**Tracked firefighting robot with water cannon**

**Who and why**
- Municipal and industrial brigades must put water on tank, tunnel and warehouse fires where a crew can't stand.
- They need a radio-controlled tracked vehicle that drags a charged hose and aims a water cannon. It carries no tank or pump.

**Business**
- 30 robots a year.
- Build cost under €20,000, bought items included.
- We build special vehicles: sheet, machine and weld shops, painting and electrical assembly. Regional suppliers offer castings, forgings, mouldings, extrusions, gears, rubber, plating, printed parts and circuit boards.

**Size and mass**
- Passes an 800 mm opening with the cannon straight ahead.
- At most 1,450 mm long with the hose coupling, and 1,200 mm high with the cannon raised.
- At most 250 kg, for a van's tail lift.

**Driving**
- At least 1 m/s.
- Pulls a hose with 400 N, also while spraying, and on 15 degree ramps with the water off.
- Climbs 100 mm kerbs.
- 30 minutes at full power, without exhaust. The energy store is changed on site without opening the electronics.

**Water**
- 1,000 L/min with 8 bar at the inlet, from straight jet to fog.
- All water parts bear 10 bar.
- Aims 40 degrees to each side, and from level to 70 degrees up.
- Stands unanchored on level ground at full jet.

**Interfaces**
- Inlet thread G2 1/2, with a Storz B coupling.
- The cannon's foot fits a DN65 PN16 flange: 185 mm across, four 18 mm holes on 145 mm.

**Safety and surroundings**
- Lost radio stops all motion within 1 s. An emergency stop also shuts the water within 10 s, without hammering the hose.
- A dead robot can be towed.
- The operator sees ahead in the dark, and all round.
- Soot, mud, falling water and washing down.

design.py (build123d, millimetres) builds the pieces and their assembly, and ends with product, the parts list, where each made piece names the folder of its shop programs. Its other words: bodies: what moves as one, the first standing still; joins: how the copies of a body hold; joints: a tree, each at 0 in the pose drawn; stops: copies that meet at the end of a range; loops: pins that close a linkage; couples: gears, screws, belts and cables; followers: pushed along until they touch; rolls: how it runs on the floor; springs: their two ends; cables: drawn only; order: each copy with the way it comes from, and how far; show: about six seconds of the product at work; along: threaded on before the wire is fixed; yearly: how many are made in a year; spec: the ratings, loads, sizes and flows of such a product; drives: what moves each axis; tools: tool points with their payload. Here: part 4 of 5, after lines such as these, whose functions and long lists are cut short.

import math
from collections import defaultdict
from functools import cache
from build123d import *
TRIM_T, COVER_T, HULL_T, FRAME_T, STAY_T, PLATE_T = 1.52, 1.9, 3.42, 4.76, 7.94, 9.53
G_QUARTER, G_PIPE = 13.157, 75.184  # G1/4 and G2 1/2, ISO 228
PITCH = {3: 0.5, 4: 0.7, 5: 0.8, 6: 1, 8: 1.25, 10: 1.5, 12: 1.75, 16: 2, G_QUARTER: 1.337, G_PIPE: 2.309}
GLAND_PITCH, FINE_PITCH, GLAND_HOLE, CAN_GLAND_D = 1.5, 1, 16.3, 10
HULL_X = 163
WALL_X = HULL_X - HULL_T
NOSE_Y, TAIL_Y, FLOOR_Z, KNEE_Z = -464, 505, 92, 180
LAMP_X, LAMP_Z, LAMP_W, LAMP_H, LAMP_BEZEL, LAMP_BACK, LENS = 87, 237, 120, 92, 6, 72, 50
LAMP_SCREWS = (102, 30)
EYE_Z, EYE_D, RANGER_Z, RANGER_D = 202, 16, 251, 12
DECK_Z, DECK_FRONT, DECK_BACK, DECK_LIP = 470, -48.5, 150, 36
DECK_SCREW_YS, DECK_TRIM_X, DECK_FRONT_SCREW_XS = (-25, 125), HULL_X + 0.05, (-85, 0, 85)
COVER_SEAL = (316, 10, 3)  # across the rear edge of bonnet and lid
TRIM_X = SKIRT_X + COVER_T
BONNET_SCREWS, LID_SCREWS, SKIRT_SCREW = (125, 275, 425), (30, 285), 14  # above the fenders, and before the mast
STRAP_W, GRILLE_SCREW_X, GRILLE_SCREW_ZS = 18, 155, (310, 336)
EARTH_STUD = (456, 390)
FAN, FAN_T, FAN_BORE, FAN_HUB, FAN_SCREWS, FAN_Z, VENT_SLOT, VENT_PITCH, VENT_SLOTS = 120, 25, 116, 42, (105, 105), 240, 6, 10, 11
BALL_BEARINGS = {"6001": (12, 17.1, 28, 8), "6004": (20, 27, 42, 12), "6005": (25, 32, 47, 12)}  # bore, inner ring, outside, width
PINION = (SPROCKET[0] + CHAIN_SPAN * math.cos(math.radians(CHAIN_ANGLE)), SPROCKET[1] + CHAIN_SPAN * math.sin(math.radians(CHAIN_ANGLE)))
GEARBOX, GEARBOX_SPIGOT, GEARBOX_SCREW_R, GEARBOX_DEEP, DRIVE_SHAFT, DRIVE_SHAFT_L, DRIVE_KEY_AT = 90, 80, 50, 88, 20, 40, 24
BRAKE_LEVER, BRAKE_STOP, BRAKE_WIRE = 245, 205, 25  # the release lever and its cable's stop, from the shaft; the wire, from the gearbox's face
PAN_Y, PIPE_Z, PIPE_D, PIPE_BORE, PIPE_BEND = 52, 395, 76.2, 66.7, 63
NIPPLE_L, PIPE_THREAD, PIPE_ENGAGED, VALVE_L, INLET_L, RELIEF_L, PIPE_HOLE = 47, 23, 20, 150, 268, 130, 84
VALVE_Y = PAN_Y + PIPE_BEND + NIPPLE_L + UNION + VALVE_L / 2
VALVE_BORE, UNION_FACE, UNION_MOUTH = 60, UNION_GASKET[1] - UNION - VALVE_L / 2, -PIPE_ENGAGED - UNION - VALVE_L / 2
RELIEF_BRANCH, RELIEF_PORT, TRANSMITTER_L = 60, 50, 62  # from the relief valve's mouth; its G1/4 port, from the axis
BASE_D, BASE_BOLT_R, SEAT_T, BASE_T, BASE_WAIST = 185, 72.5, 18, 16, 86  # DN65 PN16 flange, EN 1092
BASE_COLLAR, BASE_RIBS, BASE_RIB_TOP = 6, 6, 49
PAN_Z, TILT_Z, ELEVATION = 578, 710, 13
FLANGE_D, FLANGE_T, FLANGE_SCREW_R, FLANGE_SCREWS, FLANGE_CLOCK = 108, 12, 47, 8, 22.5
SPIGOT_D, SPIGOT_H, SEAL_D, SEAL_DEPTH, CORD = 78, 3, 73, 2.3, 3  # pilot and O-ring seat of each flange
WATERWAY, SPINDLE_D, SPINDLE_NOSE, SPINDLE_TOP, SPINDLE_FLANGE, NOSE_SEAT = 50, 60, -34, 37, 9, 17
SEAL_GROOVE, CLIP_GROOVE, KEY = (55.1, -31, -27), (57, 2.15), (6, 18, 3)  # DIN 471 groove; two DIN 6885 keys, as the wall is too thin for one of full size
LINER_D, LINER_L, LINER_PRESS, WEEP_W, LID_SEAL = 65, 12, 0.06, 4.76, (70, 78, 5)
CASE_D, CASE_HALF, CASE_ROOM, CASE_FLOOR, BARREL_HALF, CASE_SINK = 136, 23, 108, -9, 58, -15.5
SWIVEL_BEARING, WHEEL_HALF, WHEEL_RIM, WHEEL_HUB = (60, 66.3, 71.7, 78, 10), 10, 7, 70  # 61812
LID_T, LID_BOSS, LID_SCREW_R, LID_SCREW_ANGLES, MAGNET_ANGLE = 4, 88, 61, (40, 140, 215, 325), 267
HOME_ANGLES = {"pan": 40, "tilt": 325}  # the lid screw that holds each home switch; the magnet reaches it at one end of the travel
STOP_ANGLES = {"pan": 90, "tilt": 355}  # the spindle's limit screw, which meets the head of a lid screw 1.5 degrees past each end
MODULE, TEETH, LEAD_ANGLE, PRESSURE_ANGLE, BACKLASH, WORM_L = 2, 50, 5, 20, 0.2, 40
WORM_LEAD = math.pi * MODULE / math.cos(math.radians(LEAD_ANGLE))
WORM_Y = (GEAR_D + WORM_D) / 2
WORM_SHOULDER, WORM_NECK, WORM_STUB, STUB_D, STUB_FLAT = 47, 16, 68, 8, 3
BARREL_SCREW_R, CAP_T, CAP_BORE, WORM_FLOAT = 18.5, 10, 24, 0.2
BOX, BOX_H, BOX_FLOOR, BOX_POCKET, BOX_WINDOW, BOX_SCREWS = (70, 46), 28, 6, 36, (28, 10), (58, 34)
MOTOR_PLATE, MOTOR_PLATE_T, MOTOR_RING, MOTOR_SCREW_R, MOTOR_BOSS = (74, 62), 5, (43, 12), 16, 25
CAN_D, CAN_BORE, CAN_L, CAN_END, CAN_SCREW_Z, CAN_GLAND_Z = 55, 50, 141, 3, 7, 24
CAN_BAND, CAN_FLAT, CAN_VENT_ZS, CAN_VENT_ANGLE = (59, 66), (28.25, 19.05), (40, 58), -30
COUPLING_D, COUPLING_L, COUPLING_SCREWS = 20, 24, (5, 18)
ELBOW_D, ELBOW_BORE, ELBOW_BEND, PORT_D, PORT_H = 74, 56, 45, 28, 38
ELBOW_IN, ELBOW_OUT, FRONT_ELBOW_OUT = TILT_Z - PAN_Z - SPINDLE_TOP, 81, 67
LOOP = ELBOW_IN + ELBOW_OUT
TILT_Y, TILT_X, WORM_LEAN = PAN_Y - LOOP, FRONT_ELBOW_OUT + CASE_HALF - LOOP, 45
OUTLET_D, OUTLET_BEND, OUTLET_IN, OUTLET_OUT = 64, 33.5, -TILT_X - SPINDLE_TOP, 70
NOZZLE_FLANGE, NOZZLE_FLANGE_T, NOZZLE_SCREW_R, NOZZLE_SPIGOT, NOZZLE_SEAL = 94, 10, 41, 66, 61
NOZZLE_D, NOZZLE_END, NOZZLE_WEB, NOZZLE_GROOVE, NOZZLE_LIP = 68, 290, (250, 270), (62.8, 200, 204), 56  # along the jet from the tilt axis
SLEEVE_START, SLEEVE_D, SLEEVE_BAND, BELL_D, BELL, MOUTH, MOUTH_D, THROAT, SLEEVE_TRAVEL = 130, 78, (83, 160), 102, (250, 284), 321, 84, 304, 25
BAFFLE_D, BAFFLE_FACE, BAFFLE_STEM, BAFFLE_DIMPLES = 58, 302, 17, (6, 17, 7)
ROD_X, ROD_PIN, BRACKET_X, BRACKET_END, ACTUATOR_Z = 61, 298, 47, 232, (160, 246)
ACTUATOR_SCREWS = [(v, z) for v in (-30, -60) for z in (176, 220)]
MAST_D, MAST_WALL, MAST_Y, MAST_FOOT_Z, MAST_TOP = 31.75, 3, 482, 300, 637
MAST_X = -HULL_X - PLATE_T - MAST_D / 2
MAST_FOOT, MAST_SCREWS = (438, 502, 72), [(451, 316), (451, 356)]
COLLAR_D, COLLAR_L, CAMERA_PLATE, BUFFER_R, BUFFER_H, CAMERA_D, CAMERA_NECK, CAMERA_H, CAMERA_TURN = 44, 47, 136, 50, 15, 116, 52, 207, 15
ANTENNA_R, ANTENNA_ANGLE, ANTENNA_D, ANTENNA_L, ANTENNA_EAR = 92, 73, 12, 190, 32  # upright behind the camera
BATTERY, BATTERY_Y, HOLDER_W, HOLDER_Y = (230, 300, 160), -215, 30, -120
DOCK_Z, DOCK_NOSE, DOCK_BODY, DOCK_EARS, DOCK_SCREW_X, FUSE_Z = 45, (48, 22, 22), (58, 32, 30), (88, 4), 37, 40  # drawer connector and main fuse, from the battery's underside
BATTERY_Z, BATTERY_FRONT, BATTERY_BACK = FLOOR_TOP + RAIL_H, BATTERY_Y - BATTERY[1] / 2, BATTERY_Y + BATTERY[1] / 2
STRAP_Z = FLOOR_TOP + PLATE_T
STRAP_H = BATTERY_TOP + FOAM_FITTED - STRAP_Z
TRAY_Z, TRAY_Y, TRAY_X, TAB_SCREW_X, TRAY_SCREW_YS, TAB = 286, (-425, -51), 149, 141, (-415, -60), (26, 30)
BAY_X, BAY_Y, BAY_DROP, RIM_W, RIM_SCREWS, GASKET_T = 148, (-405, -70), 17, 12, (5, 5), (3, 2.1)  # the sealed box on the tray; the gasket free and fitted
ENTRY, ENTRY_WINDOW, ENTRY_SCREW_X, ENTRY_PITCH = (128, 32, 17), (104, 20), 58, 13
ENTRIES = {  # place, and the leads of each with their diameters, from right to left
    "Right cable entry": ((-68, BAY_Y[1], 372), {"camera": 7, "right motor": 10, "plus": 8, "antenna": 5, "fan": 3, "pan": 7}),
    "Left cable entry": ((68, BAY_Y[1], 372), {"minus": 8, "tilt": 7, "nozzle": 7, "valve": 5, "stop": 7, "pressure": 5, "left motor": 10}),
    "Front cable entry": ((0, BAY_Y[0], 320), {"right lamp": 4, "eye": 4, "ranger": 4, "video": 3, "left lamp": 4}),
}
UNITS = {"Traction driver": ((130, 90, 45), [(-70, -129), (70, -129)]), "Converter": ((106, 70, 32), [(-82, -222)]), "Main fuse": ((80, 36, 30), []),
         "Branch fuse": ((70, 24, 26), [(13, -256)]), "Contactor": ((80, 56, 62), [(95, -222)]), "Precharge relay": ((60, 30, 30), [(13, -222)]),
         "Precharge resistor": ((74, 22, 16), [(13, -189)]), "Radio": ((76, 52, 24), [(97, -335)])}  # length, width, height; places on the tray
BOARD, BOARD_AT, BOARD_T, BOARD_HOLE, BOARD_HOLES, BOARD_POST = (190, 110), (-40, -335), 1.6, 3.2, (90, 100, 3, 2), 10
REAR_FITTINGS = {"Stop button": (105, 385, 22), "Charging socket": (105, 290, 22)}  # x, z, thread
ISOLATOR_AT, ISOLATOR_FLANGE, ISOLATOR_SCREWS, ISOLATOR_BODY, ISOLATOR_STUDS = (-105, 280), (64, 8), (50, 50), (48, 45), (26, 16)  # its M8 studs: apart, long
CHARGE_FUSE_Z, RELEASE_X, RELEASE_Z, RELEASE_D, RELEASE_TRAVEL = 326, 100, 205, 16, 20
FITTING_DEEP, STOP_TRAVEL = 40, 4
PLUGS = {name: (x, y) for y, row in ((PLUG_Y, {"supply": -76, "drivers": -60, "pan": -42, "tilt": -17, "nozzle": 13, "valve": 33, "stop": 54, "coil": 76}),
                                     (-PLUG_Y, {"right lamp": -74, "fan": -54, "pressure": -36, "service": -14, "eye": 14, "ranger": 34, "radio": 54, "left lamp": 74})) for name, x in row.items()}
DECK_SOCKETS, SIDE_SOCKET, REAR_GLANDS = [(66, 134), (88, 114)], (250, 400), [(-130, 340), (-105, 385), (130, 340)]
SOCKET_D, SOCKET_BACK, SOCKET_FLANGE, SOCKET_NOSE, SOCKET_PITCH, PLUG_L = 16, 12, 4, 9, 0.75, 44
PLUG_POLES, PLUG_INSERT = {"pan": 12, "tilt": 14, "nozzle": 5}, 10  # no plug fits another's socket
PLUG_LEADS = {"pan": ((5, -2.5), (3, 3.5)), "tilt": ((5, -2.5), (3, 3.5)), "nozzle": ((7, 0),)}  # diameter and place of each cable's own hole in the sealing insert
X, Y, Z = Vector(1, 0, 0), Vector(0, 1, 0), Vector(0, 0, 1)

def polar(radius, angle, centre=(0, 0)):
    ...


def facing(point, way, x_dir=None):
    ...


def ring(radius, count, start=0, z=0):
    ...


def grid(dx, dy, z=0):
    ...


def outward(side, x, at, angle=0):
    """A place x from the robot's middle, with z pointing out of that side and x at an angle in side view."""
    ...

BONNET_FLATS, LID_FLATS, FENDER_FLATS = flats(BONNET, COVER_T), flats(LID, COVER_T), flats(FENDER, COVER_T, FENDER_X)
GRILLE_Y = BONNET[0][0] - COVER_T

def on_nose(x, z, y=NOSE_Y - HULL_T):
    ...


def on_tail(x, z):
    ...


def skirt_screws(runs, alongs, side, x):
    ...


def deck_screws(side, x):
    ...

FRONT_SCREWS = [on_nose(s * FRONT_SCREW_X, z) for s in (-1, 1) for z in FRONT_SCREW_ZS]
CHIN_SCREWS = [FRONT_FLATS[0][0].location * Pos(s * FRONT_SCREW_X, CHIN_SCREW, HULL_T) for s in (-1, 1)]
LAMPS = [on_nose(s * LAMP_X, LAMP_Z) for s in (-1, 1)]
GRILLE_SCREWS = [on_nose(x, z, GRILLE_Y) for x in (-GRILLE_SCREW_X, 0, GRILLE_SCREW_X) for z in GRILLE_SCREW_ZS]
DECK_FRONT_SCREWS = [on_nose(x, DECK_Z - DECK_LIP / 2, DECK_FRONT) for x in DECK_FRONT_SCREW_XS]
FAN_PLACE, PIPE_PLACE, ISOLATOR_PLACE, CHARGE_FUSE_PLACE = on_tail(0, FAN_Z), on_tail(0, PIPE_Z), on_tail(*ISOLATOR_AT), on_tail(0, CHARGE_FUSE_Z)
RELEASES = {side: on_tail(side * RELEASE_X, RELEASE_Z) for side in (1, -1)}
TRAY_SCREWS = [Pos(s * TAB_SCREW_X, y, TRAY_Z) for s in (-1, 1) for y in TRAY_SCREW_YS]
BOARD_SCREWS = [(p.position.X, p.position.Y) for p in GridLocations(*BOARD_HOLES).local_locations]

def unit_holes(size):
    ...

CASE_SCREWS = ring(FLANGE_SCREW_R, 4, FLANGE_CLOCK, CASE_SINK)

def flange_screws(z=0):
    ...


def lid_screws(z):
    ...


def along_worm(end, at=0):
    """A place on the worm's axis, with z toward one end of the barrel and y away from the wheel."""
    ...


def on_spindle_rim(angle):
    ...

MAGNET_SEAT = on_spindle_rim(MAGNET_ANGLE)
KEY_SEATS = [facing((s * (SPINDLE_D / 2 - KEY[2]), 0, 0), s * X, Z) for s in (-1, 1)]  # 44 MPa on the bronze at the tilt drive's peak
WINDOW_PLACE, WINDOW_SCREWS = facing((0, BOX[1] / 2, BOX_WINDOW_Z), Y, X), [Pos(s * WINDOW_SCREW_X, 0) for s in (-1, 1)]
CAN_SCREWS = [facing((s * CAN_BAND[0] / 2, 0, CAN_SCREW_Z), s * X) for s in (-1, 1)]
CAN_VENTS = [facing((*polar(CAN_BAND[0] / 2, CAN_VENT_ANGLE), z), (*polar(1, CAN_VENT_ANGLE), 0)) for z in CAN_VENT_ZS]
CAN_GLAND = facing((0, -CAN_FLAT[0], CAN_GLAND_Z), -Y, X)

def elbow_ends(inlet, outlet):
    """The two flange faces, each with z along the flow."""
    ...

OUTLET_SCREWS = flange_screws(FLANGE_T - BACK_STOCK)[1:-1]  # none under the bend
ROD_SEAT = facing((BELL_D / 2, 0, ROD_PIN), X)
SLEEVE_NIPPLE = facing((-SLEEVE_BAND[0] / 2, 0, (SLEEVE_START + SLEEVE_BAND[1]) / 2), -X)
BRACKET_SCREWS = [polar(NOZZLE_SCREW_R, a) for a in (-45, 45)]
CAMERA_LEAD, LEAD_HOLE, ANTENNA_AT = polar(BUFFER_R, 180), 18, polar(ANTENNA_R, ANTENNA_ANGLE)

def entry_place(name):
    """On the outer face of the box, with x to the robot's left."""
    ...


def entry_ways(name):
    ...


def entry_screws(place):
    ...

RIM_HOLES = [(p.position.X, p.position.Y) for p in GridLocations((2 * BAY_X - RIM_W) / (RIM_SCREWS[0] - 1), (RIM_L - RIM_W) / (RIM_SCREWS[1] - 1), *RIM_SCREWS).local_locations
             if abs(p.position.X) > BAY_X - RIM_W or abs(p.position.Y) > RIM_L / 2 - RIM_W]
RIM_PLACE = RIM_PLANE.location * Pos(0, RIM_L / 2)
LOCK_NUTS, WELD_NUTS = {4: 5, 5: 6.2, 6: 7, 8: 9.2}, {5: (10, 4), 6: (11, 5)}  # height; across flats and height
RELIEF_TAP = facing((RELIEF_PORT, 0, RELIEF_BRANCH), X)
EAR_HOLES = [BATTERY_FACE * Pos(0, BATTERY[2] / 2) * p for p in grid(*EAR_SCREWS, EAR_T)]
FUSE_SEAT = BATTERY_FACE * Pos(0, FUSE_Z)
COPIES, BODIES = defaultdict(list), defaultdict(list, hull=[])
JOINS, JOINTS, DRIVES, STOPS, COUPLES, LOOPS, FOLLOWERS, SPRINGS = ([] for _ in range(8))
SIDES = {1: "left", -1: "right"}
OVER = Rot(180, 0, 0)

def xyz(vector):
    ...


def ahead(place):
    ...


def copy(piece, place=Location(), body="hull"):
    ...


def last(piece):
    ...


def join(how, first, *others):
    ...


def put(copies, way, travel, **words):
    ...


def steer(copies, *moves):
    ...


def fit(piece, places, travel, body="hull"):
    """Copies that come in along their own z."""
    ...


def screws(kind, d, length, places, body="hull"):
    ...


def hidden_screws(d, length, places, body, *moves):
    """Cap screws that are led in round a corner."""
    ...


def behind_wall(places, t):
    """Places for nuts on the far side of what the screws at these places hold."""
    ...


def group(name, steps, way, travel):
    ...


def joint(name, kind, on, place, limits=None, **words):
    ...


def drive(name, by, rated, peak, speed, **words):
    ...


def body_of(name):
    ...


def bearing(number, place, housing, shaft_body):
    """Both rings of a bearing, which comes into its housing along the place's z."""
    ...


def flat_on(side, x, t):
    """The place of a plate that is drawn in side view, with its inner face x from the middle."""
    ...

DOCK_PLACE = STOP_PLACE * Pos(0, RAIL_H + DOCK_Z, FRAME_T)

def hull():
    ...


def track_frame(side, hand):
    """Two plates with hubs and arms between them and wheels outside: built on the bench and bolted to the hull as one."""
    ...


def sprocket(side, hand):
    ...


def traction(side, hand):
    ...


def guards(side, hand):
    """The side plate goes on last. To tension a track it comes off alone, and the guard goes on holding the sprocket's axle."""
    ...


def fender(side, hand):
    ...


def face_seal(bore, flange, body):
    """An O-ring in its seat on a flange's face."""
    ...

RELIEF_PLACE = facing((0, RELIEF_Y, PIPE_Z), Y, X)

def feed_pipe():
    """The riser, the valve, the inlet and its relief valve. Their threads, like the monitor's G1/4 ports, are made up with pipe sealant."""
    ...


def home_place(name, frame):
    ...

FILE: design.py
def swivel(name, frame, end, angle, before, limits, motor):
    """A worm-driven swivel joint on the piece before it. The motor stands at one end of the barrel, under a can that is set in sealing compound."""
    flow, spun, on, worm_body = ahead(frame), frame * Rot(0, 0, angle), body_of(before), f"{name} worm"
    shoulder = WHEEL_HALF + SWIVEL_BEARING[4]
    case, lid, spindle = copy("Gear case", frame, on), copy("Case lid", frame, on), copy("Spindle", spun, name)
    wheel, magnet = copy("Worm wheel", spun, name), copy("Magnet", spun * MAGNET_SEAT * Pos(0, 0, -3.2), name)
    join("glue", spindle, magnet)
    rings = [[copy("Bearing 61812 outer ring", frame * Pos(0, 0, z), on), copy("Bearing 61812 inner ring", frame * Pos(0, 0, z), name)] for z in (WHEEL_HALF, -shoulder)]
    join("press", spindle, rings[0][1], rings[1][1])
    liner, seal = copy("Seal liner", frame * Pos(0, 0, SPIGOT_H - CASE_HALF - NOSE_SEAT), on), copy("Lid seal", frame * Pos(0, 0, CASE_HALF + LID_T - LID_SEAL[2]), on)
    join("press", before, liner)
    join("press", lid, seal)
    core = [put(spindle, flow, 10), put(magnet, ahead(spun * MAGNET_SEAT), 10), *group(f"{name} lid", [put(lid, flow, 10), put(seal, flow, 10)], -flow, 70), put(rings[0], -flow, 60),
            *[fit(f"Key {KEY[0]}x{KEY[1]}", [spun * seat], 10, name) for seat in KEY_SEATS], put(wheel, -flow, 50), put(rings[1], -flow, 30),
            put(copy("Circlip", spun * Pos(0, 0, -shoulder - 2), name), -flow, 20), put(copy(f"O-ring 55x{CORD}", spun * Pos(0, 0, sum(SEAL_GROOVE[1:]) / 2), name), -flow, 12)]
    switch = home_place(name, frame)
    steps = [put(liner, flow, 20), put(case, flow, 15), screws("Cap screw", 6, 20, [frame * p for p in CASE_SCREWS], on), *group(f"{name} spindle", core, flow, 70),
             screws("Cap screw", 6, 16, [frame * p for p, at in zip(lid_screws(CASE_HALF + LID_T), LID_SCREW_ANGLES) if at != HOME_ANGLES[name]], on), fit("Home switch", [switch], 15, on), screws("Cap screw", 6, 25, [switch * Pos(0, 0, 9)], on),
             screws("Cap screw", 5, 10, [spun * on_spindle_rim(STOP_ANGLES[name])], name)]

    axis, far = frame * along_worm(end), frame * along_worm(-end)
    worm_place = axis * Rot(0, 0, end * TEETH * angle - 90)
    stub, box, plate = worm_place * Rot(0, 0, 180), axis * Pos(0, 0, BARREL_HALF), axis * Pos(0, 0, BARREL_HALF + BOX_H + MOTOR_PLATE_T)
    worm, way, shut = copy("Worm", worm_place, worm_body), ahead(axis), box * WINDOW_PLACE * Pos(0, 0, GASKET_T[1])
    steps.append(put(worm, way, 125, lead=WORM_LEAD, at=xyz(axis.position)))
    for barrel in (far, axis):
        steps.append(bearing("6001", barrel * Pos(0, 0, WORM_SHOULDER), case, worm_body))
        join("press", worm, last("Bearing 6001 inner ring"))
    grubs = [[stub * facing((STUB_FLAT + 6, 0, BARREL_HALF + z), X)] for z in COUPLING_SCREWS]
    unit = [copy(motor, plate, on), copy(f"{motor} shaft", stub * Pos(0, 0, BARREL_HALF + BOX_H + MOTOR_PLATE_T), worm_body)]
    head = [fit("Motor plate", [plate], 10, on), put(unit, way, 30), screws("Cap screw", 4, 12, [plate * p * OVER for p in ring(MOTOR_SCREW_R, 4, 45, -MOTOR_PLATE_T)], on)]
    steps += [fit("Worm cap", [far * Pos(0, 0, BARREL_HALF)], 10, on), screws("Cap screw", 4, 20, [far * p for p in ring(BARREL_SCREW_R, 4, 45, BARREL_HALF + CAP_T)], on),
              fit("Override plug", [far * Pos(0, 0, BARREL_HALF + CAP_T)], 10, on), fit("Coupling", [stub * Pos(0, 0, BARREL_HALF)], 15, worm_body), screws("Set screw", 4, 6, grubs[0], worm_body),
              fit("Drive box", [box], 35, on), screws("Cap screw", 4, 16, [box * p for p in ring(BARREL_SCREW_R, 4, 45, BOX_FLOOR)], on),
              *group(f"{name} motor", head, way, 25), screws("Cap screw", 4, 12, [plate * p for p in grid(*BOX_SCREWS)], on), screws("Set screw", 4, 6, grubs[1], worm_body),
              fit("Window gasket", [box * WINDOW_PLACE], 10, on), fit("Window cover", [shut], 10, on), screws("Button screw", 3, 10, [shut * p * Pos(0, 0, COVER_T) for p in WINDOW_SCREWS], on),
              fit("Motor can", [plate], CAN_L, on), *[screws("Button screw", 3, 8, [plate * p], on) for p in CAN_SCREWS], screws("Button screw", 3, 4, [plate * p for p in CAN_VENTS], on), fit("Gland M10", [plate * CAN_GLAND], 10, on),
              fit("Grease nipple", [frame * facing((0, WORM_Y + CASE_HALF, 0), Y)], 10, on)]
    join("press", last("Worm cap"), last("Override plug"))
    joint(name, "hinge", on, frame, limits)
    joint(worm_body, "hinge", on, axis)
    COUPLES.append({"follows": worm_body, "drive": name, "ratio": end * TEETH, "between": [worm, wheel]})
    return steps, unit


PAN_FRAME = Pos(0, PAN_Y, PAN_Z)
TILT_FRAME = facing((TILT_X, TILT_Y, TILT_Z), X, (0, *polar(1, WORM_LEAN)))
JET = Vector(0, *polar(1, 180 - ELEVATION))
NOZZLE_FRAME = facing((0, TILT_Y, TILT_Z), JET, X)
PAN_RANGE, TILT_RANGE = (-45, 45), (ELEVATION - 80, ELEVATION)  # the jet points from 80 up to level


def elbow_screws(flange, places, length, body):
    return [hidden_screws(6, length, [flange * p for p in places if p.position.Y * half > 0], body, Plane(flange).y_dir * half * 70) for half in (1, -1)]


def monitor():
    base = Pos(0, PAN_Y, DECK_Z + SEAT_T)
    bolts = [base * p for p in ring(BASE_BOLT_R, 4, 45, BASE_T)]
    foot, ribs = copy("Monitor base", base), [base * Rot(0, 0, k * 360 / BASE_RIBS) * facing((0, FRAME_T / 2, 0), -Y, X) for k in range(BASE_RIBS)]
    weldment = [put(foot, Z, 10), *[put(copy("Base rib", rib), Plane(rib).x_dir, 20) for rib in ribs]]
    join("weld", foot, *[step["put"][0] for step in weldment[1:]])
    steps = [face_seal(67, base, "hull"), *group("base", weldment, Z, 15), fit("Washer M16", bolts, 10), screws("Hex bolt", 16, 35, [p * Pos(0, 0, 3) for p in bolts])]
    pan, unit = swivel("pan", PAN_FRAME, -1, 180, foot, PAN_RANGE, "Pan motor")
    drive("pan", unit, 30, 38, 24, brake=True)  # 1.5 N m, 200 rpm, 50:1 at 40%, peak at the H-bridge's 3.6 A; the worm locks itself in place of a brake
    steps += pan
    for piece, corner, inflow, outflow, bolt, port, fitting in (("Elbow", (0, PAN_Y), Z, -X, 20, X, "Pressure gauge"), ("Elbow", (-LOOP, PAN_Y), -X, -Y, 25, X, "Drain cock"),
                                                                ("Front elbow", (-LOOP, TILT_Y), -Y, X, 25, -Y, "Port plug")):
        place = facing((*corner, TILT_Z), inflow.cross(outflow), inflow)
        inlet = place * elbow_ends(ELBOW_IN, ELBOW_OUT)[0]
        steps += [face_seal(67, inlet, "pan"), put(copy(piece, place, "pan"), inflow, 10), *elbow_screws(inlet, flange_screws(FLANGE_T), bolt, "pan"),
                  fit(fitting, [place * facing(port * PORT_H, port)], 20, "pan")]
    tilt, unit = swivel("tilt", TILT_FRAME, 1, 180 - ELEVATION - WORM_LEAN, last("Front elbow"), TILT_RANGE, "Tilt motor")
    drive("tilt", unit, 54, 68, 13, brake=True)  # 2.7 N m, 110 rpm, 50:1 at 40%, peak at the H-bridge's 3.6 A; the worm locks itself in place of a brake
    place = facing(NOZZLE_FRAME.position, X.cross(JET), X)
    inlet = place * elbow_ends(OUTLET_IN, OUTLET_OUT)[0]
    return [*steps, *tilt, face_seal(67, inlet, "tilt"), put(copy("Outlet elbow", place, "tilt"), X, 10), *elbow_screws(inlet, OUTLET_SCREWS, 16, "tilt")]


def nozzle():
    frame, back = NOZZLE_FRAME, OUTLET_OUT + NOZZLE_FLANGE_T
    unit = [copy("Nozzle actuator", frame, "tilt"), copy("Nozzle actuator rod", frame, "pattern")]
    joint("pattern", "slide", "tilt", frame, (-SLEEVE_TRAVEL, 0))
    drive("pattern", unit, 300, 450, 7, brake=True)  # no brake, but a lead screw that locks itself
    bracket = [put(copy("Actuator bracket", frame, "tilt"), X, 10), put(unit, X, 20), screws("Button screw", 4, 10, [frame * facing((BRACKET_X, v, z), -X) for v, z in ACTUATOR_SCREWS], "tilt")]
    return [face_seal(55, frame * Pos(0, 0, OUTLET_OUT), "tilt"), fit("Nozzle body", [frame], 15, "tilt"), screws("Cap screw", 6, 20, [frame * Pos(-u, v, back) for u, v in BRACKET_SCREWS], "tilt"),
            *group("nozzle drive", bracket, X, 50), screws("Cap screw", 6, 25, [frame * Pos(*p, back + HULL_T) for p in BRACKET_SCREWS], "tilt"),
            fit(f"O-ring 63x{CORD}", [frame * Pos(0, 0, sum(NOZZLE_GROOVE[1:]) / 2)], 100, "tilt"), fit("Pattern sleeve", [frame], 180, "pattern"), screws("Cap screw", 6, 30, [frame * ROD_SEAT * Pos(0, 0, 2 * ROD_X - BELL_D)], "pattern"),
            fit("Grease nipple", [frame * SLEEVE_NIPPLE], 10, "pattern"),
            fit("Baffle", [frame], 60, "tilt"), screws("Hex bolt", 8, 50, [frame * Pos(0, 0, BAFFLE_FACE)], "tilt")]


MAST_HEAD = Pos(MAST_X, MAST_Y, MAST_TOP)
CAMERA_FOOT = MAST_HEAD * Pos(0, 0, FRAME_T + BUFFER_H)
ANTENNA_FOOT = MAST_HEAD * Pos(*ANTENNA_AT, FRAME_T)


def mast():
    tube, foot = copy("Mast", Pos(MAST_X, MAST_Y, MAST_FOOT_Z)), copy("Mast foot", flat_on(-1, HULL_X, PLATE_T))
    collar, plate = copy("Mast collar", MAST_HEAD), copy("Camera plate", MAST_HEAD)
    join("weld", tube, foot, collar)
    join("weld", collar, plate)
    rubber = [fit("Tube plug", [Pos(MAST_X, MAST_Y, MAST_FOOT_Z) * OVER], 15), fit("Cable grommet", [MAST_HEAD * Pos(*CAMERA_LEAD, FRAME_T)], 12)]
    join("press", tube, last("Tube plug"))
    unit = [copy("Camera base", CAMERA_FOOT), copy("Camera head", CAMERA_FOOT * Rot(0, 0, CAMERA_TURN), "camera")]
    joint("camera", "hinge", "hull", CAMERA_FOOT, (-180, 180))
    drive("camera", unit, 1, 2, 100)
    feet = [MAST_HEAD * p for p in ring(BUFFER_R, 4, 45)]
    return [*group("mast", [put(tube, Z, 10), put(foot, X, 10), put(collar, Z, 60), put(plate, Z, 10), *rubber], -X, 20), screws("Cap screw", 8, 25, [outward(-1, HULL_X + PLATE_T, at) for at in MAST_SCREWS]),
            *group("camera unit", [put(unit, Z, 10), put([copy("Rubber buffer", p * Pos(0, 0, FRAME_T)) for p in feet], -Z, 15)], Z, 20), screws("Cap screw", 6, 10, [p * OVER for p in feet]),
            fit("Antenna", [ANTENNA_FOOT], 20), fit("Panel nut M12", behind_wall([ANTENNA_FOOT], FRAME_T), 20)]


def fan():
    """It draws air from the grille past the electrics box, the battery and the gear motors."""
    place, bolts = behind_wall([FAN_PLACE], HULL_T)[0], [FAN_PLACE * p for p in grid(*FAN_SCREWS)]
    unit = [copy("Fan", place), copy("Fan rotor", place, "fan")]
    joint("fan", "hinge", "hull", place)
    drive("fan", unit, 0.01, 0.02, 18000)
    return [steer(unit, -Y * 20, Z * 300), screws("Button screw", 4, 35, bolts), fit("Lock nut M4", behind_wall(bolts, HULL_T + FAN_T), 10)]


def electrics_box():
    """Welded tight on the tray, filled on the bench, and shut with a gasket."""
    tray, wall, back, rim = copy("Tray"), copy("Box wall"), copy("Box back"), copy("Box rim", RIM_PLACE)
    join("weld", wall, tray, back, rim)
    join("weld", back, tray, rim)
    steps = [put(tray, Z, 10), put(wall, Z, 130), put(back, Z, 130), put(rim, ahead(RIM_PLACE), 10)]
    for name in ENTRIES:
        bolts = entry_screws(entry_place(name) * Pos(0, 0, ENTRY[2]))
        steps += [fit(name, [entry_place(name)], 10), screws("Button screw", 4, 25, bolts), fit("Lock nut M4", behind_wall(bolts, ENTRY[2] + COVER_T), 10)]
    for name, (size, places) in UNITS.items():
        if places:
            steps += [fit(name, [Pos(*at, TRAY_Z) for at in places], 130), screws("Cap screw", 4, 8, [Pos(*at, TRAY_Z + 3) * p for at in places for p in unit_holes(size)])]
    posts, lid = [Pos(*BOARD_AT, TRAY_Z) * Pos(*p) for p in BOARD_SCREWS], RIM_PLACE * Pos(0, 0, FRAME_T + GASKET_T[1])
    return [*steps, fit("Board post", posts, 10), fit("Controller board", [Pos(*BOARD_AT, TRAY_Z + BOARD_POST)], 100), screws("Cap screw", 3, 6, [p * Pos(0, 0, BOARD_POST + BOARD_T) for p in posts]),
            fit("Box gasket", [RIM_PLACE * Pos(0, 0, FRAME_T)], 10), fit("Box lid", [lid], 10), screws("Button screw", 4, 10, [lid * Pos(*p, COVER_T) for p in RIM_HOLES])]


MONITOR_SOCKETS = {"pan": Pos(*DECK_SOCKETS[0], DECK_Z), "tilt": Pos(*DECK_SOCKETS[1], DECK_Z), "nozzle": outward(1, HULL_X, SIDE_SOCKET)}


def battery():
    """With the front plate off and four screws out, it draws out of its socket and through the hatch, and leaves nothing live behind."""
    place = Pos(0, BATTERY_Y, BATTERY_Z)
    fuse = place * FUSE_SEAT
    pack = [fit("Battery", [place], 10), fit("Main fuse", [fuse], 10), screws("Cap screw", 4, 8, [fuse * Pos(0, 0, 3) * p for p in unit_holes(UNITS["Main fuse"][0])])]
    return [*group("battery pack", pack, -Y, 450), screws("Cap screw", 6, 12, [place * p for p in EAR_HOLES])]


def rear_wall():
    """Isolator, charging fuse and the two brake releases."""
    switch = [copy("Isolator", ISOLATOR_PLACE), copy("Isolator key", ISOLATOR_PLACE, "isolator")]
    joint("isolator", "hinge", "hull", ISOLATOR_PLACE, (0, 90), holds_by=switch)
    bolts, ears = [ISOLATOR_PLACE * p for p in grid(*ISOLATOR_SCREWS, ISOLATOR_FLANGE[1])], [CHARGE_FUSE_PLACE * p for p in unit_holes(UNITS["Branch fuse"][0])]
    steps = [put(switch, Y, 70), screws("Button screw", 5, 20, bolts), fit("Lock nut M5", behind_wall(bolts, ISOLATOR_FLANGE[1] + HULL_T), 15),
             fit("Branch fuse", behind_wall([CHARGE_FUSE_PLACE], HULL_T), 15), screws("Button screw", 4, 16, ears), fit("Lock nut M4", behind_wall(ears, HULL_T + 3), 15)]
    for side, hand in SIDES.items():
        pull = [copy("Brake release", RELEASES[side]), copy("Brake release handle", RELEASES[side], f"{hand} brake release")]
        joint(f"{hand} brake release", "slide", "hull", RELEASES[side], (0, RELEASE_TRAVEL), holds_by=pull)
        steps += [put(pull, Y, FITTING_DEEP + 5), steer([copy(f"Panel nut M{RELEASE_D}", *behind_wall([RELEASES[side]], HULL_T))], -Y * 85, Z * 300)]
    return steps


def electrics():
    place = Pos(0, HOLDER_Y, STRAP_Z)
    strap, foam = copy("Battery strap", place * Rot(0, 0, 90)), copy("Foam tape", place * Pos(0, 0, STRAP_H))
    join("glue", strap, foam)
    steps = [*group("strap", [put(strap, Z, 10), put(foam, -Z, 180)], Z, 360), screws("Hex bolt", 6, 10, [place * Pos(s * TAB_SCREW_X, 0, COVER_T) for s in (-1, 1)]),
             {"group": "box", "steps": electrics_box()}, steer(["@box"], Z * 2, -Y * 10, Z * 220), screws("Cap screw", 6, 12, TRAY_SCREWS)]
    for name, (x, z, d) in REAR_FITTINGS.items():
        unit = [copy(name, on_tail(x, z))]
        if name == "Stop button":
            unit.append(copy("Stop button head", on_tail(x, z), "stop button"))
            joint("stop button", "slide", "hull", on_tail(x, z), (-STOP_TRAVEL, 0), holds_by=unit)
        steps += [put(unit, Y, FITTING_DEEP + 5), fit(f"Panel nut M{d}", [on_tail(x, z) * OVER * Pos(0, 0, HULL_T)], FITTING_DEEP)]
    walls = [*[on_tail(*at) for at in REAR_GLANDS], MONITOR_SOCKETS["nozzle"]]
    steps += [fit("Gland M16", walls[:-1], 12), *[fit(f"{name.title()} socket", [place], 15) for name, place in MONITOR_SOCKETS.items()]]
    steps += [steer([copy("Panel nut M16", place)], ahead(place) * 60, Z * 200) for place in behind_wall(walls, HULL_T)]
    stud = steer([copy("Hex bolt M6x20", outward(-1, WALL_X, EARTH_STUD) * OVER)], X * 22, Z * 150)
    return [*steps, stud, fit("Lock nut M6", [outward(-1, HULL_X, EARTH_STUD)], 20)]


def monitor_plugs():
    """Undone by hand, they let the monitor come off its flange with its leads."""
    return [fit(f"{name.title()} plug", [place * Pos(0, 0, SOCKET_FLANGE)], 12) for name, place in MONITOR_SOCKETS.items()]


def trims(piece, cover, runs):
    """The two edge strips of a cover, bonded to its skirts."""
    plane, steps = runs[-1][0], []
    for side in SIDES:
        steps.append(put(copy(piece, facing(plane.from_local_coords((TRIM_X if side > 0 else -TRIM_X - TRIM_T, 0, COVER_T)), X, plane.y_dir)), side * X, 8))
        join("glue", last(cover), last(piece))
    return steps


def edge_seal(cover, runs, back, z):
    """A foam strip across a cover, its middle so far from the rear edge."""
    plane, length, _ = runs[-1]
    foam = copy("Cover seal", plane.location * Pos(0, length - back, z))
    join("glue", last(cover), foam)
    return put(foam, plane.z_dir * (1 if z else -1), 30)


def covers():
    """They go on last, and come off with all else in place."""
    front, flat_to_x = [put(copy("Front plate"), Y, 10)], Rot(0, 0, 30)
    for lamp in LAMPS:
        bolts = [lamp * p for p in grid(*LAMP_SCREWS, LAMP_BEZEL)]
        front += [put([copy("Lamp", lamp), copy("Lamp reflector", lamp)], -Y, 60), screws("Button screw", 5, 16, bolts), fit("Lock nut M5", [p * flat_to_x for p in behind_wall(bolts, LAMP_BEZEL + HULL_T)], 10)]
    front += [fit("Driving camera", [on_nose(0, EYE_Z)], 45), fit("Range sensor", [on_nose(0, RANGER_Z)], 45)]
    face = facing((0, GRILLE_Y, 0), -Y, X)
    bonnet = [put(copy("Bonnet"), Z, 10), *trims("Bonnet trim", "Bonnet", BONNET_FLATS), fit("Grille", [face], 10), fit("Grille strap", [face * Pos(x, 0, TRIM_T) for x in (-GRILLE_SCREW_X, 0, GRILLE_SCREW_X)], 10),
              screws("Button screw", 4, 10, [p * Pos(0, 0, 2 * TRIM_T) for p in GRILLE_SCREWS]), fit("Lock nut M4", [p * flat_to_x for p in behind_wall(GRILLE_SCREWS, COVER_T)], 8),
              edge_seal("Bonnet", BONNET_FLATS, COVER_SEAL[1] / 2, COVER_T + COVER_SEAL[2])]
    lid = [put(copy("Rear lid"), Z, 10), *trims("Lid trim", "Rear lid", LID_FLATS), edge_seal("Rear lid", LID_FLATS, COVER_SEAL[1], 0)]
    steps = [*group("front", front, -Y, 70), screws("Button screw", 6, 12, FRONT_SCREWS), screws("Button screw", 6, 12, CHIN_SCREWS),
             {"group": "bonnet", "steps": bonnet}, steer(["@bonnet"], BONNET_FLATS[1][0].y_dir * -12, Z * 80), {"group": "lid", "steps": lid}, steer(["@lid"], Y * 16, Z * 60)]
    return steps + [screws("Button screw", 5, 12, skirt_screws(BONNET_FLATS, BONNET_SCREWS, side, TRIM_X + TRIM_T) + skirt_screws(LID_FLATS, LID_SCREWS, side, TRIM_X + TRIM_T)) for side in SIDES]


def deck_trim():
    return [put(copy("Deck trim"), Z, 45), *[screws("Button screw", 5, 12, deck_screws(side, DECK_TRIM_X + TRIM_T)) for side in SIDES],
            screws("Button screw", 4, 6, [p * Pos(0, 0, TRIM_T) for p in DECK_FRONT_SCREWS])]


ORDER = hull()  # every screw that has no lock nut or wedge washer goes in with thread locker

for stage in (sprocket, track_frame, traction, guards, fender):
    for side_and_hand in SIDES.items():
        ORDER += stage(*side_and_hand)
ORDER += deck_trim() + fan() + rear_wall() + feed_pipe() + mast() + electrics() + monitor() + nozzle() + monitor_plugs() + battery() + covers()

STEEL, C45, STAINLESS, ALUMINIUM, SHEET_ALUMINIUM = "mild steel S235", "steel C45", "stainless steel 304", "aluminium 6061-T6", "aluminium 5052-H32"
ALLOY_STEEL, BRONZE, BRASS, CAST_ALUMINIUM, RUBBER, SPONGE = "alloy steel 42CrMo4", "phosphor bronze", "brass C360", "aluminium A356", "rubber EPDM", "foam"
RED, YELLOW, GREY, BLACK, TAN = "#ee2a1c paint", "#f7c600 paint", "#8d8983 paint", "#1d1e21 paint", "#a39468 paint"
ANODISED, HARD_ANODISED = "#1d1e21 anodised aluminium", "#8d8983 hard anodised aluminium"
MADE = {
    (STEEL, RED): ["Tub", "Left hull side", "Right hull side", "Deck", "Drip strip", "Tab", "Stud pad", "Axle pad", "Mast pad", "Battery stop", "Battery rail", "Battery lug", "Chain shroud", "Chain skid", "Chain cover", "Tow eye",
                   "Front plate", "Bonnet", "Rear lid", "Left fender", "Right fender", "Fender stay", "Side plate", "Left guard", "Right guard"],
    (STEEL, YELLOW): ["Bonnet trim", "Lid trim", "Deck trim", "Grille", "Grille strap"],
    (STEEL, BLACK): ["Frame plate", "Fork cheek", "Mast", "Mast foot", "Mast collar", "Camera plate", "Actuator bracket"],
    (STEEL, "zinc steel"): ["Hub", "Idler hub", "Frame tie", "Tension block", "Motor slide", "Standoff", "Battery strap", "Coupling"],
    (C45, "zinc steel"): ["Frame stud", "Frame spacer", "Axle", "Dead axle", "Damper sleeve"],
    (ALLOY_STEEL, "phosphated steel"): ["Worm"],
    (STAINLESS, RED): ["Seat flange"],
    (STAINLESS, "stainless steel"): ["Pipe nipple", "Inlet pipe", "Spindle", "Seal liner"],
    (STEEL, TAN): ["Large wheel"],  # their weight holds the nose down against jet and hose
    (ALUMINIUM, TAN): ["Carrier roller"],
    (ALUMINIUM, ANODISED): ["Swing arm", "Small wheel", "Sprocket drum", "Axle block", "Plate boss", "Motor can", "Worm cap", "Pipe clamp"],
    (ALUMINIUM, GREY): ["Monitor base", "Base rib", "Gear case", "Case lid", "Drive box", "Motor plate"],
    (ALUMINIUM, HARD_ANODISED): ["Nozzle body", "Pattern sleeve", "Sprocket star"],
    (CAST_ALUMINIUM, GREY): ["Elbow", "Front elbow", "Outlet elbow"],
    (SHEET_ALUMINIUM, "aluminium"): ["Tray", "Box wall", "Box back", "Box rim", "Box lid"],
    (SHEET_ALUMINIUM, ANODISED): ["Window cover"],
    (BRONZE, "bronze"): ["Worm wheel"],
    (BRASS, "brass"): ["Baffle"],
    (SPONGE, "black rubber"): ["Box gasket", "Window gasket"],
    ("FR4", "green plastic"): ["Controller board"],
}
STANDARDS = {"Cap screw": "ISO4762", "Button screw": "ISO7380", "Hex bolt": "ISO4017", "Set screw": "ISO4026", "Nut": "ISO4032", "Lock nut": "ISO10511", "Washer": "ISO7089", "O-ring": "ORING"}


def thread(d, place, length, male=False, pitch=None):
    """A thread that runs down from a place."""
    return {"male": male, "d": d, "pitch": pitch or PITCH[d], "from": xyz(place.position), "to": xyz((place * Pos(0, 0, -length)).position)}


def unit(name, material, finish, grams, *threads, **words):
    return {"bought": name, "material": material, "finish": finish, "grams": grams, **({"threads": list(threads)} if threads else {}), **words}


def gear_motor(piece, rating):
    name = f"dc planetary gear motor 42 x 136, 24 V 2.8 A, {rating}, with encoder"
    return {piece: unit(name, "steel", "zinc steel", 702, *[thread(4, p * OVER, 8) for p in ring(MOTOR_SCREW_R, 4, 45)]), f"{piece} shaft": unit(name, "steel", "steel", 12)}


def panel_fitting(piece, name, finish, grams):
    d = REAR_FITTINGS[piece][2]
    return unit(name, "PA6", finish, grams, thread(d, Pos(), 16, True, FINE_PITCH))


TRACTION = "brushless gear motor 48 V 1000 W, 3000 rpm, right-angle planetary 15:1, IP65, Hall sensors, spring brake 24 V with release lever and cable stop"
DAMPER = "coil-over damper, 125 between eyes, spring 45 N/mm, preloaded 8"
VALVE = "ball valve G2 1/2, PN16, stainless, with union and fail-safe gear motor actuator 24 V 25 W, 50 N m, 8 s, IP67, limit switches and capacitor return"
ACTUATOR = "linear actuator 24 V 1 A, 300 N, 7 mm/s, stroke 25, IP67, with potentiometer"
CAMERA = "dome camera with pan servo motor, 24 V 20 W, IP66, Ethernet"
LAMP = "flush LED work lamp 24 V 16 W, IP67"
SWIVEL_RING = "sealed ball bearing 61812-2RS, 60 x 78 x 10"
STOP = "emergency stop button 22 mm, barrel type, 40 mm head, twist release, 2 NC of 10 A at 24 V DC, IP65"
ISOLATOR = "battery isolator switch 60 V 100 A, flange mount, two M8 studs, IP65"
RELEASE = "pull cable with T-handle, twist to lock, M16 panel mount, stroke 20, 300 N"
FAN_UNIT = "fan 120 x 25 with brushless motor, 24 V 6 W, IP68"
BOUGHT = {
    **{f"Bearing {number} {part} ring": {"bought": f"BEARING {number}"} for number in BALL_BEARINGS for part in ("inner", "outer")},  # all of the sealed kind, 2RS
    "Bearing 61812 inner ring": unit(SWIVEL_RING, "bearing steel 100Cr6", "steel", 45),
    "Bearing 61812 outer ring": unit(SWIVEL_RING, "bearing steel 100Cr6", "steel", 60),
    "Magnet": {"bought": "MAGNET 6x3"},
    "Gland M16": {"bought": "GLAND M16"},
    "Gland M10": unit("cable gland M10 x 1, short thread, nickel-plated brass", "brass", "nickel", 10, thread(CAN_GLAND_D, Pos(), 3, True, FINE_PITCH)),
    "Circlip": unit("shaft circlip DIN 471 60 x 2, groove 57 x 2.15", "spring steel", "blackened steel", 13, flexible=True),
    "Axle circlip": unit("shaft circlip DIN 471 25 x 1.2, groove 23.9 x 1.3", "spring steel", "blackened steel", 2, flexible=True),
    "Key 6x18": unit("parallel key DIN6885 A 6 x 6 x 18, steel C45", C45, "steel", 5),
    "Key 6x25": unit("parallel key DIN6885 A 6 x 6 x 25, steel C45", C45, "steel", 7),
    "Lid seal": unit("shaft seal without spring 70 x 78 x 5", "rubber NBR", "black rubber", 6),
    "Wedge washer": unit("wedge-locking washer pair M8, DIN 25201", "steel", "zinc steel", 2),
    "Wide washer": unit("mudguard washer 8.4 x 30 x 2.5", "steel", "zinc steel", 13),
    **{f"Weld nut M{d}": unit(f"hexagon weld nut DIN 929 M{d}", "steel", RED, 2, thread(d, Pos(0, 0, tall), tall + 0.7)) for d, (_, tall) in WELD_NUTS.items()},
    "Foam tape": unit("self-adhesive foam tape 20 x 6, with a slip skin", "EPDM foam", "black rubber", 3),
    "Cover seal": unit("self-adhesive foam tape 10 x 3", "EPDM foam", "black rubber", 2),
    **{name: unit(f"split cable entry frame with {len(leads)} grommets and gasket, IP66", "PA6", "black plastic", 60) for name, (_, leads) in ENTRIES.items()},
    **{f"{name.title()} socket": unit(f"panel socket M16, {poles} poles, 5 A, keyed, IP67", "brass", "nickel", 25, thread(SOCKET_D, Pos(), SOCKET_BACK, True, GLAND_PITCH),
                                      thread(SOCKET_D, Pos(0, 0, SOCKET_FLANGE + SOCKET_NOSE), SOCKET_NOSE, True, SOCKET_PITCH)) for name, poles in PLUG_POLES.items()},
    **{f"{name.title()} plug": unit(f"cable plug M16, {poles} poles, 5 A, keyed, {len(PLUG_LEADS[name])}-hole sealing insert, IP67", "PA6", "black plastic", 25,
                                    thread(SOCKET_D, OVER, SOCKET_NOSE, pitch=SOCKET_PITCH)) for name, poles in PLUG_POLES.items()},
    "Pivot bush": unit("wrapped composite bush 20 x 23 x 20", "steel", "zinc steel", 15),
    "Grease nipple": unit("grease nipple M6, DIN 71412 A, straight, with cap", "steel", "#2f7fe0 plastic", 4, thread(6, Pos(), 5.5, True)),
    "Board post": unit("hexagon standoff M3 x 10, male and female", "brass", "nickel", 2, thread(3, Pos(), 6, True), thread(3, Pos(0, 0, BOARD_POST), 6)),
    "Rubber buffer": unit("rubber buffer 20 x 15, M6 stud and M6 tapped plate", "rubber NR", "black rubber", 16, thread(6, Pos(0, 0, BUFFER_H + 8), 8, True), thread(6, OVER, 6.5)),
    "Cable grommet": unit("rubber grommet for an 18 hole and a 7 cable", "rubber EPDM", "black rubber", 2),
    "Tube plug": unit("ribbed plug for a 32 x 3 tube", "LDPE", "black plastic", 5),
    "Override plug": unit("ribbed plug for an 18 hole", "LDPE", "black plastic", 1),
    **{f"Panel nut M{d}": unit(f"thin brass lock nut M{d} x {pitch}", "brass", "nickel", d // 2, thread(d, Pos(0, 0, 4.5), 4.5, pitch=pitch)) for d, pitch in ((12, FINE_PITCH), (16, GLAND_PITCH), (22, FINE_PITCH))},
    "Track": unit("rubber track 150 x 60 x 37, cord-reinforced, with drive lugs", "rubber NR", "#3b3833 rubber", 6200),
    "Chain": unit("roller chain 08B-1, simplex, 44 pitches", "steel", "blackened steel", 390),
    "Chain wheel": unit("plate sprocket 08B-1, 25 teeth, bore 58, four bolt holes", C45, "blackened steel", 260),
    "Pinion": unit("sprocket 08B-1, 15 teeth, bore 20, keyway 6", C45, "blackened steel", 341, thread(6, facing((22.5, 0, 14), X), 9.7)),
    "Traction motor": unit(TRACTION, "aluminium", BLACK, 8200, *[thread(8, p, 16) for p in ring(GEARBOX_SCREW_R, 4, 45)]),
    "Traction motor shaft": unit(TRACTION, "steel", "steel", 200),
    "Damper body": unit(DAMPER, "aluminium", BLACK, 110),
    "Damper rod": unit(DAMPER, "steel", "chrome", 90),
    "Damper spring": unit(DAMPER, "spring steel", "blackened steel", 120),
    **gear_motor("Pan motor", "200 rpm, 1.5 N m"),
    **gear_motor("Tilt motor", "110 rpm, 2.7 N m"),
    "Nozzle actuator": unit(ACTUATOR, "aluminium", BLACK, 620, *[thread(4, facing((BRACKET_X + HULL_T, v, z), -X), 9) for v, z in ACTUATOR_SCREWS]),
    "Nozzle actuator rod": unit(ACTUATOR, STAINLESS, "stainless steel", 70),
    "Home switch": unit("magnetic proximity switch in a metal block, 24 V, NPN, IP67", "aluminium", BLACK, 12),
    "Pipe bend": unit("welding bend 76.1 x 5, 90 degrees, short radius", STAINLESS, "stainless steel", 850),
    "Valve body": unit(VALVE, STAINLESS, "stainless steel", 4800, thread(G_PIPE, Pos(0, 0, VALVE_L / 2), PIPE_ENGAGED)),
    "Valve ball": unit(VALVE, STAINLESS, "stainless steel", 900),
    "Union nut": unit(VALVE, STAINLESS, "stainless steel", 600, thread(G_PIPE, Pos(0, 0, UNION_MOUTH) * OVER, PIPE_ENGAGED)),
    "Union gasket": unit(VALVE, RUBBER, "black rubber", 4),
    "Relief valve": unit("in-line pressure relief valve G2 1/2, PN16, opens at 8.3 bar, spills 2000 L/min at 9 bar, with G1/4 port", "aluminium", "aluminium", 1900,
                         thread(G_PIPE, OVER, PIPE_ENGAGED), thread(G_PIPE, Pos(0, 0, RELIEF_L), PIPE_THREAD, True), thread(G_QUARTER, RELIEF_TAP, 14)),
    "Pressure transmitter": unit("pressure sensor 0 to 16 bar, 24 V, 4 to 20 mA, G1/4, IP67", STAINLESS, "stainless steel", 80, thread(G_QUARTER, Pos(), 12, True)),
    "Hose coupling": unit("Storz B 75 coupling DIN 14308, G2 1/2 female, with gasket", "aluminium", "aluminium", 750, thread(G_PIPE, OVER, PIPE_ENGAGED)),
    "Pressure gauge": unit("pressure gauge 40 mm, 0 to 16 bar, G1/4 back entry", STAINLESS, "stainless steel", 70, thread(G_QUARTER, Pos(), 11, True)),
    "Drain cock": unit("drain cock G1/4 with hand wheel", "brass", "#3a3634 paint", 60, thread(G_QUARTER, Pos(), 11, True)),
    "Port plug": unit("screw plug DIN908 G1/4", STAINLESS, "stainless steel", 16, thread(G_QUARTER, Pos(), 12, True)),
    "Lamp": unit(LAMP, "aluminium", BLACK, 400),
    "Lamp reflector": unit(LAMP, "PC", "#e3d3bd plastic", 20),
    "Driving camera": unit("barrel camera M16 x 1, 24 V 2 W, IP67", "aluminium", BLACK, 40, thread(EYE_D, Pos(), 36, True, FINE_PITCH)),
    "Range sensor": unit("ultrasonic range sensor M12 x 1, 24 V, IP67", "PBT-GF30", "black plastic", 20, thread(RANGER_D, Pos(), 36, True, FINE_PITCH)),
    "Camera base": unit(CAMERA, "aluminium", "#2a2c31 paint", 900, *[thread(6, p * OVER, 10) for p in ring(BUFFER_R, 4, 45)]),
    "Camera head": unit(CAMERA, "aluminium", "#2a2c31 paint", 1500),
    "Battery": unit("LiFePO4 slide-in battery 48 V 30 Ah, 100 A, IP67, with ears, handles, drawer plug, fuse seat, protection board and thermistor", "ABS", "black plastic", 16000,
                    *[thread(4, FUSE_SEAT * p, 8) for p in unit_holes(UNITS["Main fuse"][0])]),
    "Battery socket": unit("floating drawer connector socket, 2 poles, 60 V 120 A, IP67 when mated", "PA6", "black plastic", 120),
    "Traction driver": unit("brushless motor driver 48 V, 30 A, 60 A peak, with brake output, current limit and bus voltage on CAN", "aluminium", BLACK, 620),
    "Converter": unit("DC-DC converter 48 V to 24 V, 15 A", "aluminium", "aluminium", 380),
    "Main fuse": unit("fuse 58 V 100 A in a sealed holder that plugs into the battery", "PA6", "black plastic", 70),
    "Branch fuse": unit("fuse 58 V 15 A in its sealed holder", "PA6", "black plastic", 30),
    "Contactor": unit("DC contactor 100 A, coil 24 V, with auxiliary contact", "PA6", "black plastic", 300),
    "Precharge relay": unit("DC relay 60 V 10 A, coil 24 V, flange mount", "PA6", "black plastic", 40),
    "Precharge resistor": unit("wirewound resistor 22 ohm 50 W in an aluminium housing", "aluminium", "aluminium", 35),
    "Radio": unit("radio link for control and video, 24 V 8 W, CAN, video input, powered Ethernet port", "aluminium", BLACK, 130),
    "Stop button": panel_fitting("Stop button", STOP, "yellow plastic", 45),
    "Stop button head": unit(STOP, "PA6", "red plastic", 15),
    "Isolator": unit(ISOLATOR, "PA6", "black plastic", 200),
    "Isolator key": unit(ISOLATOR, "PA6", "red plastic", 15),
    "Brake release": unit(RELEASE, "steel", "zinc steel", 65, thread(RELEASE_D, Pos(), 16, True, GLAND_PITCH)),
    "Brake release handle": unit(RELEASE, "steel", "yellow plastic", 40),
    "Charging socket": panel_fitting("Charging socket", "charging socket 60 V 15 A, with cap, IP67", "black plastic", 50),
    "Antenna": unit("rod antenna 2.4 GHz, IP67", "PA6", "black plastic", 70, thread(ANTENNA_D, Pos(), 16, True, FINE_PITCH)),
    "Fan": unit(FAN_UNIT, "PBT-GF30", "black plastic", 130),
    "Fan rotor": unit(FAN_UNIT, "PBT-GF30", "black plastic", 70),
}
PIECES = {name: {"folder": name.lower().replace(" ", "_"), "material": material, "finish": finish} for (material, finish), names in MADE.items() for name in names} | BOUGHT
PIECES |= {name: {"bought": f"{STANDARDS[kind]} {size}", "finish": "black rubber" if kind == "O-ring" else "zinc steel"} for name in COPIES for kind, _, size in [name.rpartition(" ")] if kind in STANDARDS}
PIECES["Hex bolt M8x50"] |= {"material": "stainless steel A2", "finish": "stainless steel"}  # holds the baffle, in the water


def cable(d, colour, *corners, radius=0):
    """A cable through corners (x, y, z) on the hull, or (x, y, z, body), each rounded to 3.5 diameters or more."""
    points, bodies = [Vector(*c[:3]) for c in corners], [c[3] if len(c) > 3 else "hull" for c in corners]
    legs = [q - p for p, q in zip(points, points[1:])]
    room = [leg.length * (0.95 if k in (0, len(legs) - 1) else 0.48) for k, leg in enumerate(legs)]
    marks = [(bodies[0], points[0], legs[0])]
    for k, (before, after) in enumerate(zip(legs, legs[1:]), 1):
        back = min(max(radius, 3.5 * d) * math.tan(math.radians(before.get_angle(after) / 2)), room[k - 1], room[k])
        marks += [(bodies[k], points[k] - before.normalized() * back, before), (bodies[k], points[k] + after.normalized() * back, after)][back < 0.5:]
    marks.append((bodies[-1], points[-1], legs[-1]))
    return {"d": d, "finish": f"{colour} rubber", "through": [[body, xyz(point), xyz(way.normalized())] for body, point, way in marks]}


def rise(terminal, z):
    return [terminal, (*terminal[:2], z)]


def hop(start, end, z):
    return [*rise(start, z), *rise(end, z)[::-1]]


def plug(name):
    return BOARD_AT[0] + PLUGS[name][0], BOARD_AT[1] + PLUGS[name][1], TRAY_Z + BOARD_POST + BOARD_T


def terminal(name, dx, dy=0, k=0):
    size, places = UNITS[name]
    return places[k][0] + dx, places[k][1] + dy, TRAY_Z + size[2]


def driver(side, way):
    return terminal("Traction driver", side * {"minus": -45, "plus": -25, "bus": -5, "motor": 30}[way], -32, side > 0)


def behind(name, dx=0):
    """A straight lead onto the back of a fitting in the rear wall."""
    x, z, _ = REAR_FITTINGS[name]
    return [(x + dx, TAIL_Y - FITTING_DEEP - 55, z), (x + dx, TAIL_Y - FITTING_DEEP, z)]


def isolator_stud(side, run=55):
    """A lead onto the isolator's stud: 1 on the battery's side, -1 on the box's."""
    return along_z(ISOLATOR_PLACE * Pos(side * ISOLATOR_STUDS[0] / 2, 0, -ISOLATOR_BODY[1] - ISOLATOR_STUDS[1]), "hull", -run, 0)


def dock_pole(side, z, dy=0):
    """A lead up from the battery's socket: -1 is plus."""
    return rise(tuple((DOCK_PLACE * Pos(-side * 13, DOCK_BODY[1] / 2, 16 + dy)).position), z)


def charge_fuse(side):
    return along_z(CHARGE_FUSE_PLACE * Pos(side * 14, 0, -HULL_T - UNITS["Branch fuse"][0][2]), "hull", -20, 0)


def brake_cables(side):
    """The sheath from a release handle to its stop on the motor, and the wire on to the brake's lever."""
    wire = lambda along: (side * (WALL_X - HULL_T - BRAKE_WIRE), PINION[0] - along, PINION[1])
    return [cable(6, "black", wire(BRAKE_STOP - 2.5), wire(135), (side * 116, 205, 240), (side * RELEASE_X, 320, 240), *along_z(RELEASES[side], "hull", -110, -FITTING_DEEP), radius=70),
            cable(2, "grey", wire(BRAKE_STOP - 2.5), wire(BRAKE_LEVER - 6))]


def along_z(place, body, *zs):
    return [(*(place * Pos(0, 0, z)).position, body) for z in zs]


def entry(lead):
    """A lead's straight way out of the electrics box."""
    name = next(name for name, (_, leads) in ENTRIES.items() if lead in leads)
    place, bend = entry_place(name) * Pos(entry_ways(name)[lead], 0), 3.5 * ENTRIES[name][1][lead]
    return along_z(place, "hull", -bend, ENTRY[2] + bend)


def to_socket(name, run):
    return along_z(MONITOR_SOCKETS[name], "hull", -run, -SOCKET_BACK)


def from_plug(name, run, lead=0):
    return along_z(MONITOR_SOCKETS[name] * Pos(PLUG_LEADS[name][lead][1], 0, SOCKET_FLANGE + PLUG_L), "hull", -PLUG_INSERT, run)


def can_place(frame, end):
    return frame * along_worm(end, BARREL_HALF + BOX_H + MOTOR_PLATE_T)


def motor_lead(frame, end, body):
    return along_z(can_place(frame, end) * CAN_GLAND, body, 42, 2)


def motor_cores(frame, end, body):
    """The sheath ends in the gland; from there the six cores run as a flat band along the motor to its plug."""
    return [(*(can_place(frame, end) * Pos(0, y, z)).position, body) for y, z in ((-CAN_FLAT[0] - 2, CAN_GLAND_Z), (-22.9, CAN_GLAND_Z), (-22.9, 133.5), (-10.5, 133.5))]


def switch_lead(name, frame, body):
    return along_z(home_place(name, frame) * facing((0, 0, 4.5), X), body, 40, 22)


NOSE_BACK = NOSE_Y - HULL_T + 36
ACTUATOR_BACK = NOZZLE_FRAME * facing((BRACKET_X + 28, -48, ACTUATOR_Z[0]), -Z)
SPARE_LOOP = [(-12, 12, 0), (-12, 12, 22), (-20, 52, 24), (-44, 54, 24), (-34, 22, 24), (-18, 20, 14), (-18, 20, 0)]
CAMERA_BACK = CAMERA_FOOT * Pos(*CAMERA_LEAD) * OVER

# Supply rails
#   48 V, 100 A  battery (LiFePO4 30 Ah) with the main fuse on it > drawer connector > isolator > contactor > two traction drivers (30 A, 60 A peak each); 16 mm2 and 10 mm2
#   48 V, 2.3 A  isolator > precharge resistor, 22 ohm > precharge relay > the drivers; the contactor closes once they report within 2 V of the battery, after 0.4 s, on under 60 A
#   48 V, 15 A   charging socket > branch fuse 1, on the rear wall > the isolator's battery stud; 2.5 mm2. With the isolator off, nothing in the electrics box is live
#   24 V, 15 A   isolator > branch fuse 2 > converter, which limits the current > controller board > a fuse for each lead > lamps, fan, radio, cameras, sensors; 2 x 2.5 mm2 to the board
#   24 V, 10 A   the same, through a fuse and the stop button's second contact > the board's three H-bridges and the valve; 4 x 1.5 mm2 to the button
#   5 V and 3.3 V on the board: encoders, microcontroller, inclinometer, CAN
# Loads and inputs
#   traction motors 1000 W, their Hall sensors and spring brakes: each on its driver by one hybrid cable; the drivers on CAN
#   pan and tilt motors 2.8 A with encoders: H-bridges 1 and 2 (3.6 A peak), six cores each; their home switches: two inputs, three cores each; one plug on the deck for each axis
#   nozzle actuator 1 A with potentiometer: H-bridge 3 (1.5 A peak) and an analogue input, by the plug in the hull's side
#   valve actuator 1 A with limit switches: a low-side switch and two inputs; it is open only while it has power
#   lamps 0.7 A each and fan 0.25 A: low-side switches; the coils of contactor (0.3 A) and precharge relay: a low-side switch each, in series with the stop button's first contact
#   the contactor's auxiliary contact: an input, and if it shows welded contacts the drivers get no torque; pressure transmitter, 4 to 20 mA: an analogue input
#   driving camera and range sensor: board plugs, and a video lead to the radio; dome camera and its servo: the radio's powered Ethernet port
#   The stop button drops the contactor and the H-bridges' rail: all drives stand, the spring brakes close, the worms hold, and the valve shuts by its capacitor, as it does on any loss of supply.
#   To roll a dead robot, pull and twist the two T-handles on the rear wall: each draws a brake's lever by a Bowden cable.
# The tray is bonded to the earth stud. Inside the hull each lead ends in the plug or ring terminal of its unit, which is left out
CABLES = [
    cable(8, "red", *dock_pole(-1, 240), (-13, 130, 240), (-84, 215, 268), *isolator_stud(1)),
    cable(8, "red", *rise(terminal("Contactor", -12), 378), (-40, -150, 385), *entry("plus"), (-100, 60, 360), (-118, 300, 310), *isolator_stud(-1)),
    cable(8, "black", *dock_pole(1, 230), (29, -22, 290), *entry("minus")[::-1], *rise(driver(1, "minus"), 368)[::-1]),
    cable(6, "black", *hop(driver(-1, "minus"), driver(1, "minus"), 356)),
    *[cable(6, "red", *hop(terminal("Contactor", 12), driver(side, "plus"), z)) for side, z in ((1, 371), (-1, 378))],
    cable(4, "red", *hop(terminal("Contactor", -12), terminal("Branch fuse", 14), 364)),
    cable(4, "red", *hop(terminal("Branch fuse", -14), terminal("Converter", 30, -22), 336)),
    cable(4, "black", *hop(driver(-1, "minus"), terminal("Converter", 15, -22), 346)),
    cable(3, "red", *hop(terminal("Contactor", -12), terminal("Precharge resistor", 18), 360)),
    cable(3, "red", *hop(terminal("Precharge resistor", -18), terminal("Precharge relay", -10, 6), 328)),
    cable(3, "red", *hop(terminal("Precharge relay", 10, 6), terminal("Contactor", 12), 360)),
    cable(4, "red", *isolator_stud(1, 22)[::-1], (-70, 420, 312), (-14, 420, CHARGE_FUSE_Z), *charge_fuse(-1)),
    cable(4, "red", *charge_fuse(1)[::-1], (40, 410, 310), *behind("Charging socket", -4)),
    cable(4, "black", *dock_pole(1, 228, 8), (13, 130, 228), (109, 200, 280), *behind("Charging socket", 4)),
    *[lead for side in SIDES for lead in brake_cables(side)],
    cable(3, "green", *rise((-TAB_SCREW_X, TRAY_SCREW_YS[1], TRAY_Z + 6), 325), (-TAB_SCREW_X, 60, EARTH_STUD[1]), (-TAB_SCREW_X, *EARTH_STUD), (4 - WALL_X, *EARTH_STUD)),
    *[cable(10, "orange", *rise(driver(side, "motor"), 372), *entry(f"{hand} motor"), (side * 100, -18, 275), (side * 68, 100, 275), (side * 68, 100, PINION[1] + 43)) for side, hand in SIDES.items()],
    cable(7.5, "black", *hop(terminal("Converter", -25, -22), plug("supply"), 344)),
    cable(4, "grey", *hop(plug("drivers"), driver(-1, "bus"), 348)),
    cable(4, "grey", *hop(driver(-1, "bus"), driver(1, "bus"), 363)),
    cable(4, "grey", *hop(plug("radio"), terminal("Radio", -16, -12), 330)),
    cable(4, "grey", *rise(plug("coil"), 320), (95, -275, 320), (95, -248, 320)),
    cable(3, "grey", *hop(plug("coil"), terminal("Precharge relay", 10, -8), 330)),
    cable(5, "grey", *rise(plug("pressure"), 342), (-30, -300, 352), (62, -190, 388), *entry("pressure"), (REAR_GLANDS[2][0], 60, REAR_GLANDS[2][1]), (REAR_GLANDS[2][0], TAIL_Y + 60, REAR_GLANDS[2][1]),
          *along_z(RELIEF_PLACE * RELIEF_TAP, "hull", TRANSMITTER_L + 30, TRANSMITTER_L)),
    cable(7, "grey", *rise(plug("stop"), 346), (66, -200, 354), *entry("stop"), (105, 30, 385), *behind("Stop button")),
    cable(5, "grey", *rise(plug("valve"), 342), (45, -200, 342), *entry("valve"), (85, 40, 320), (85, VALVE_Y, 300), (48, VALVE_Y, 300)),
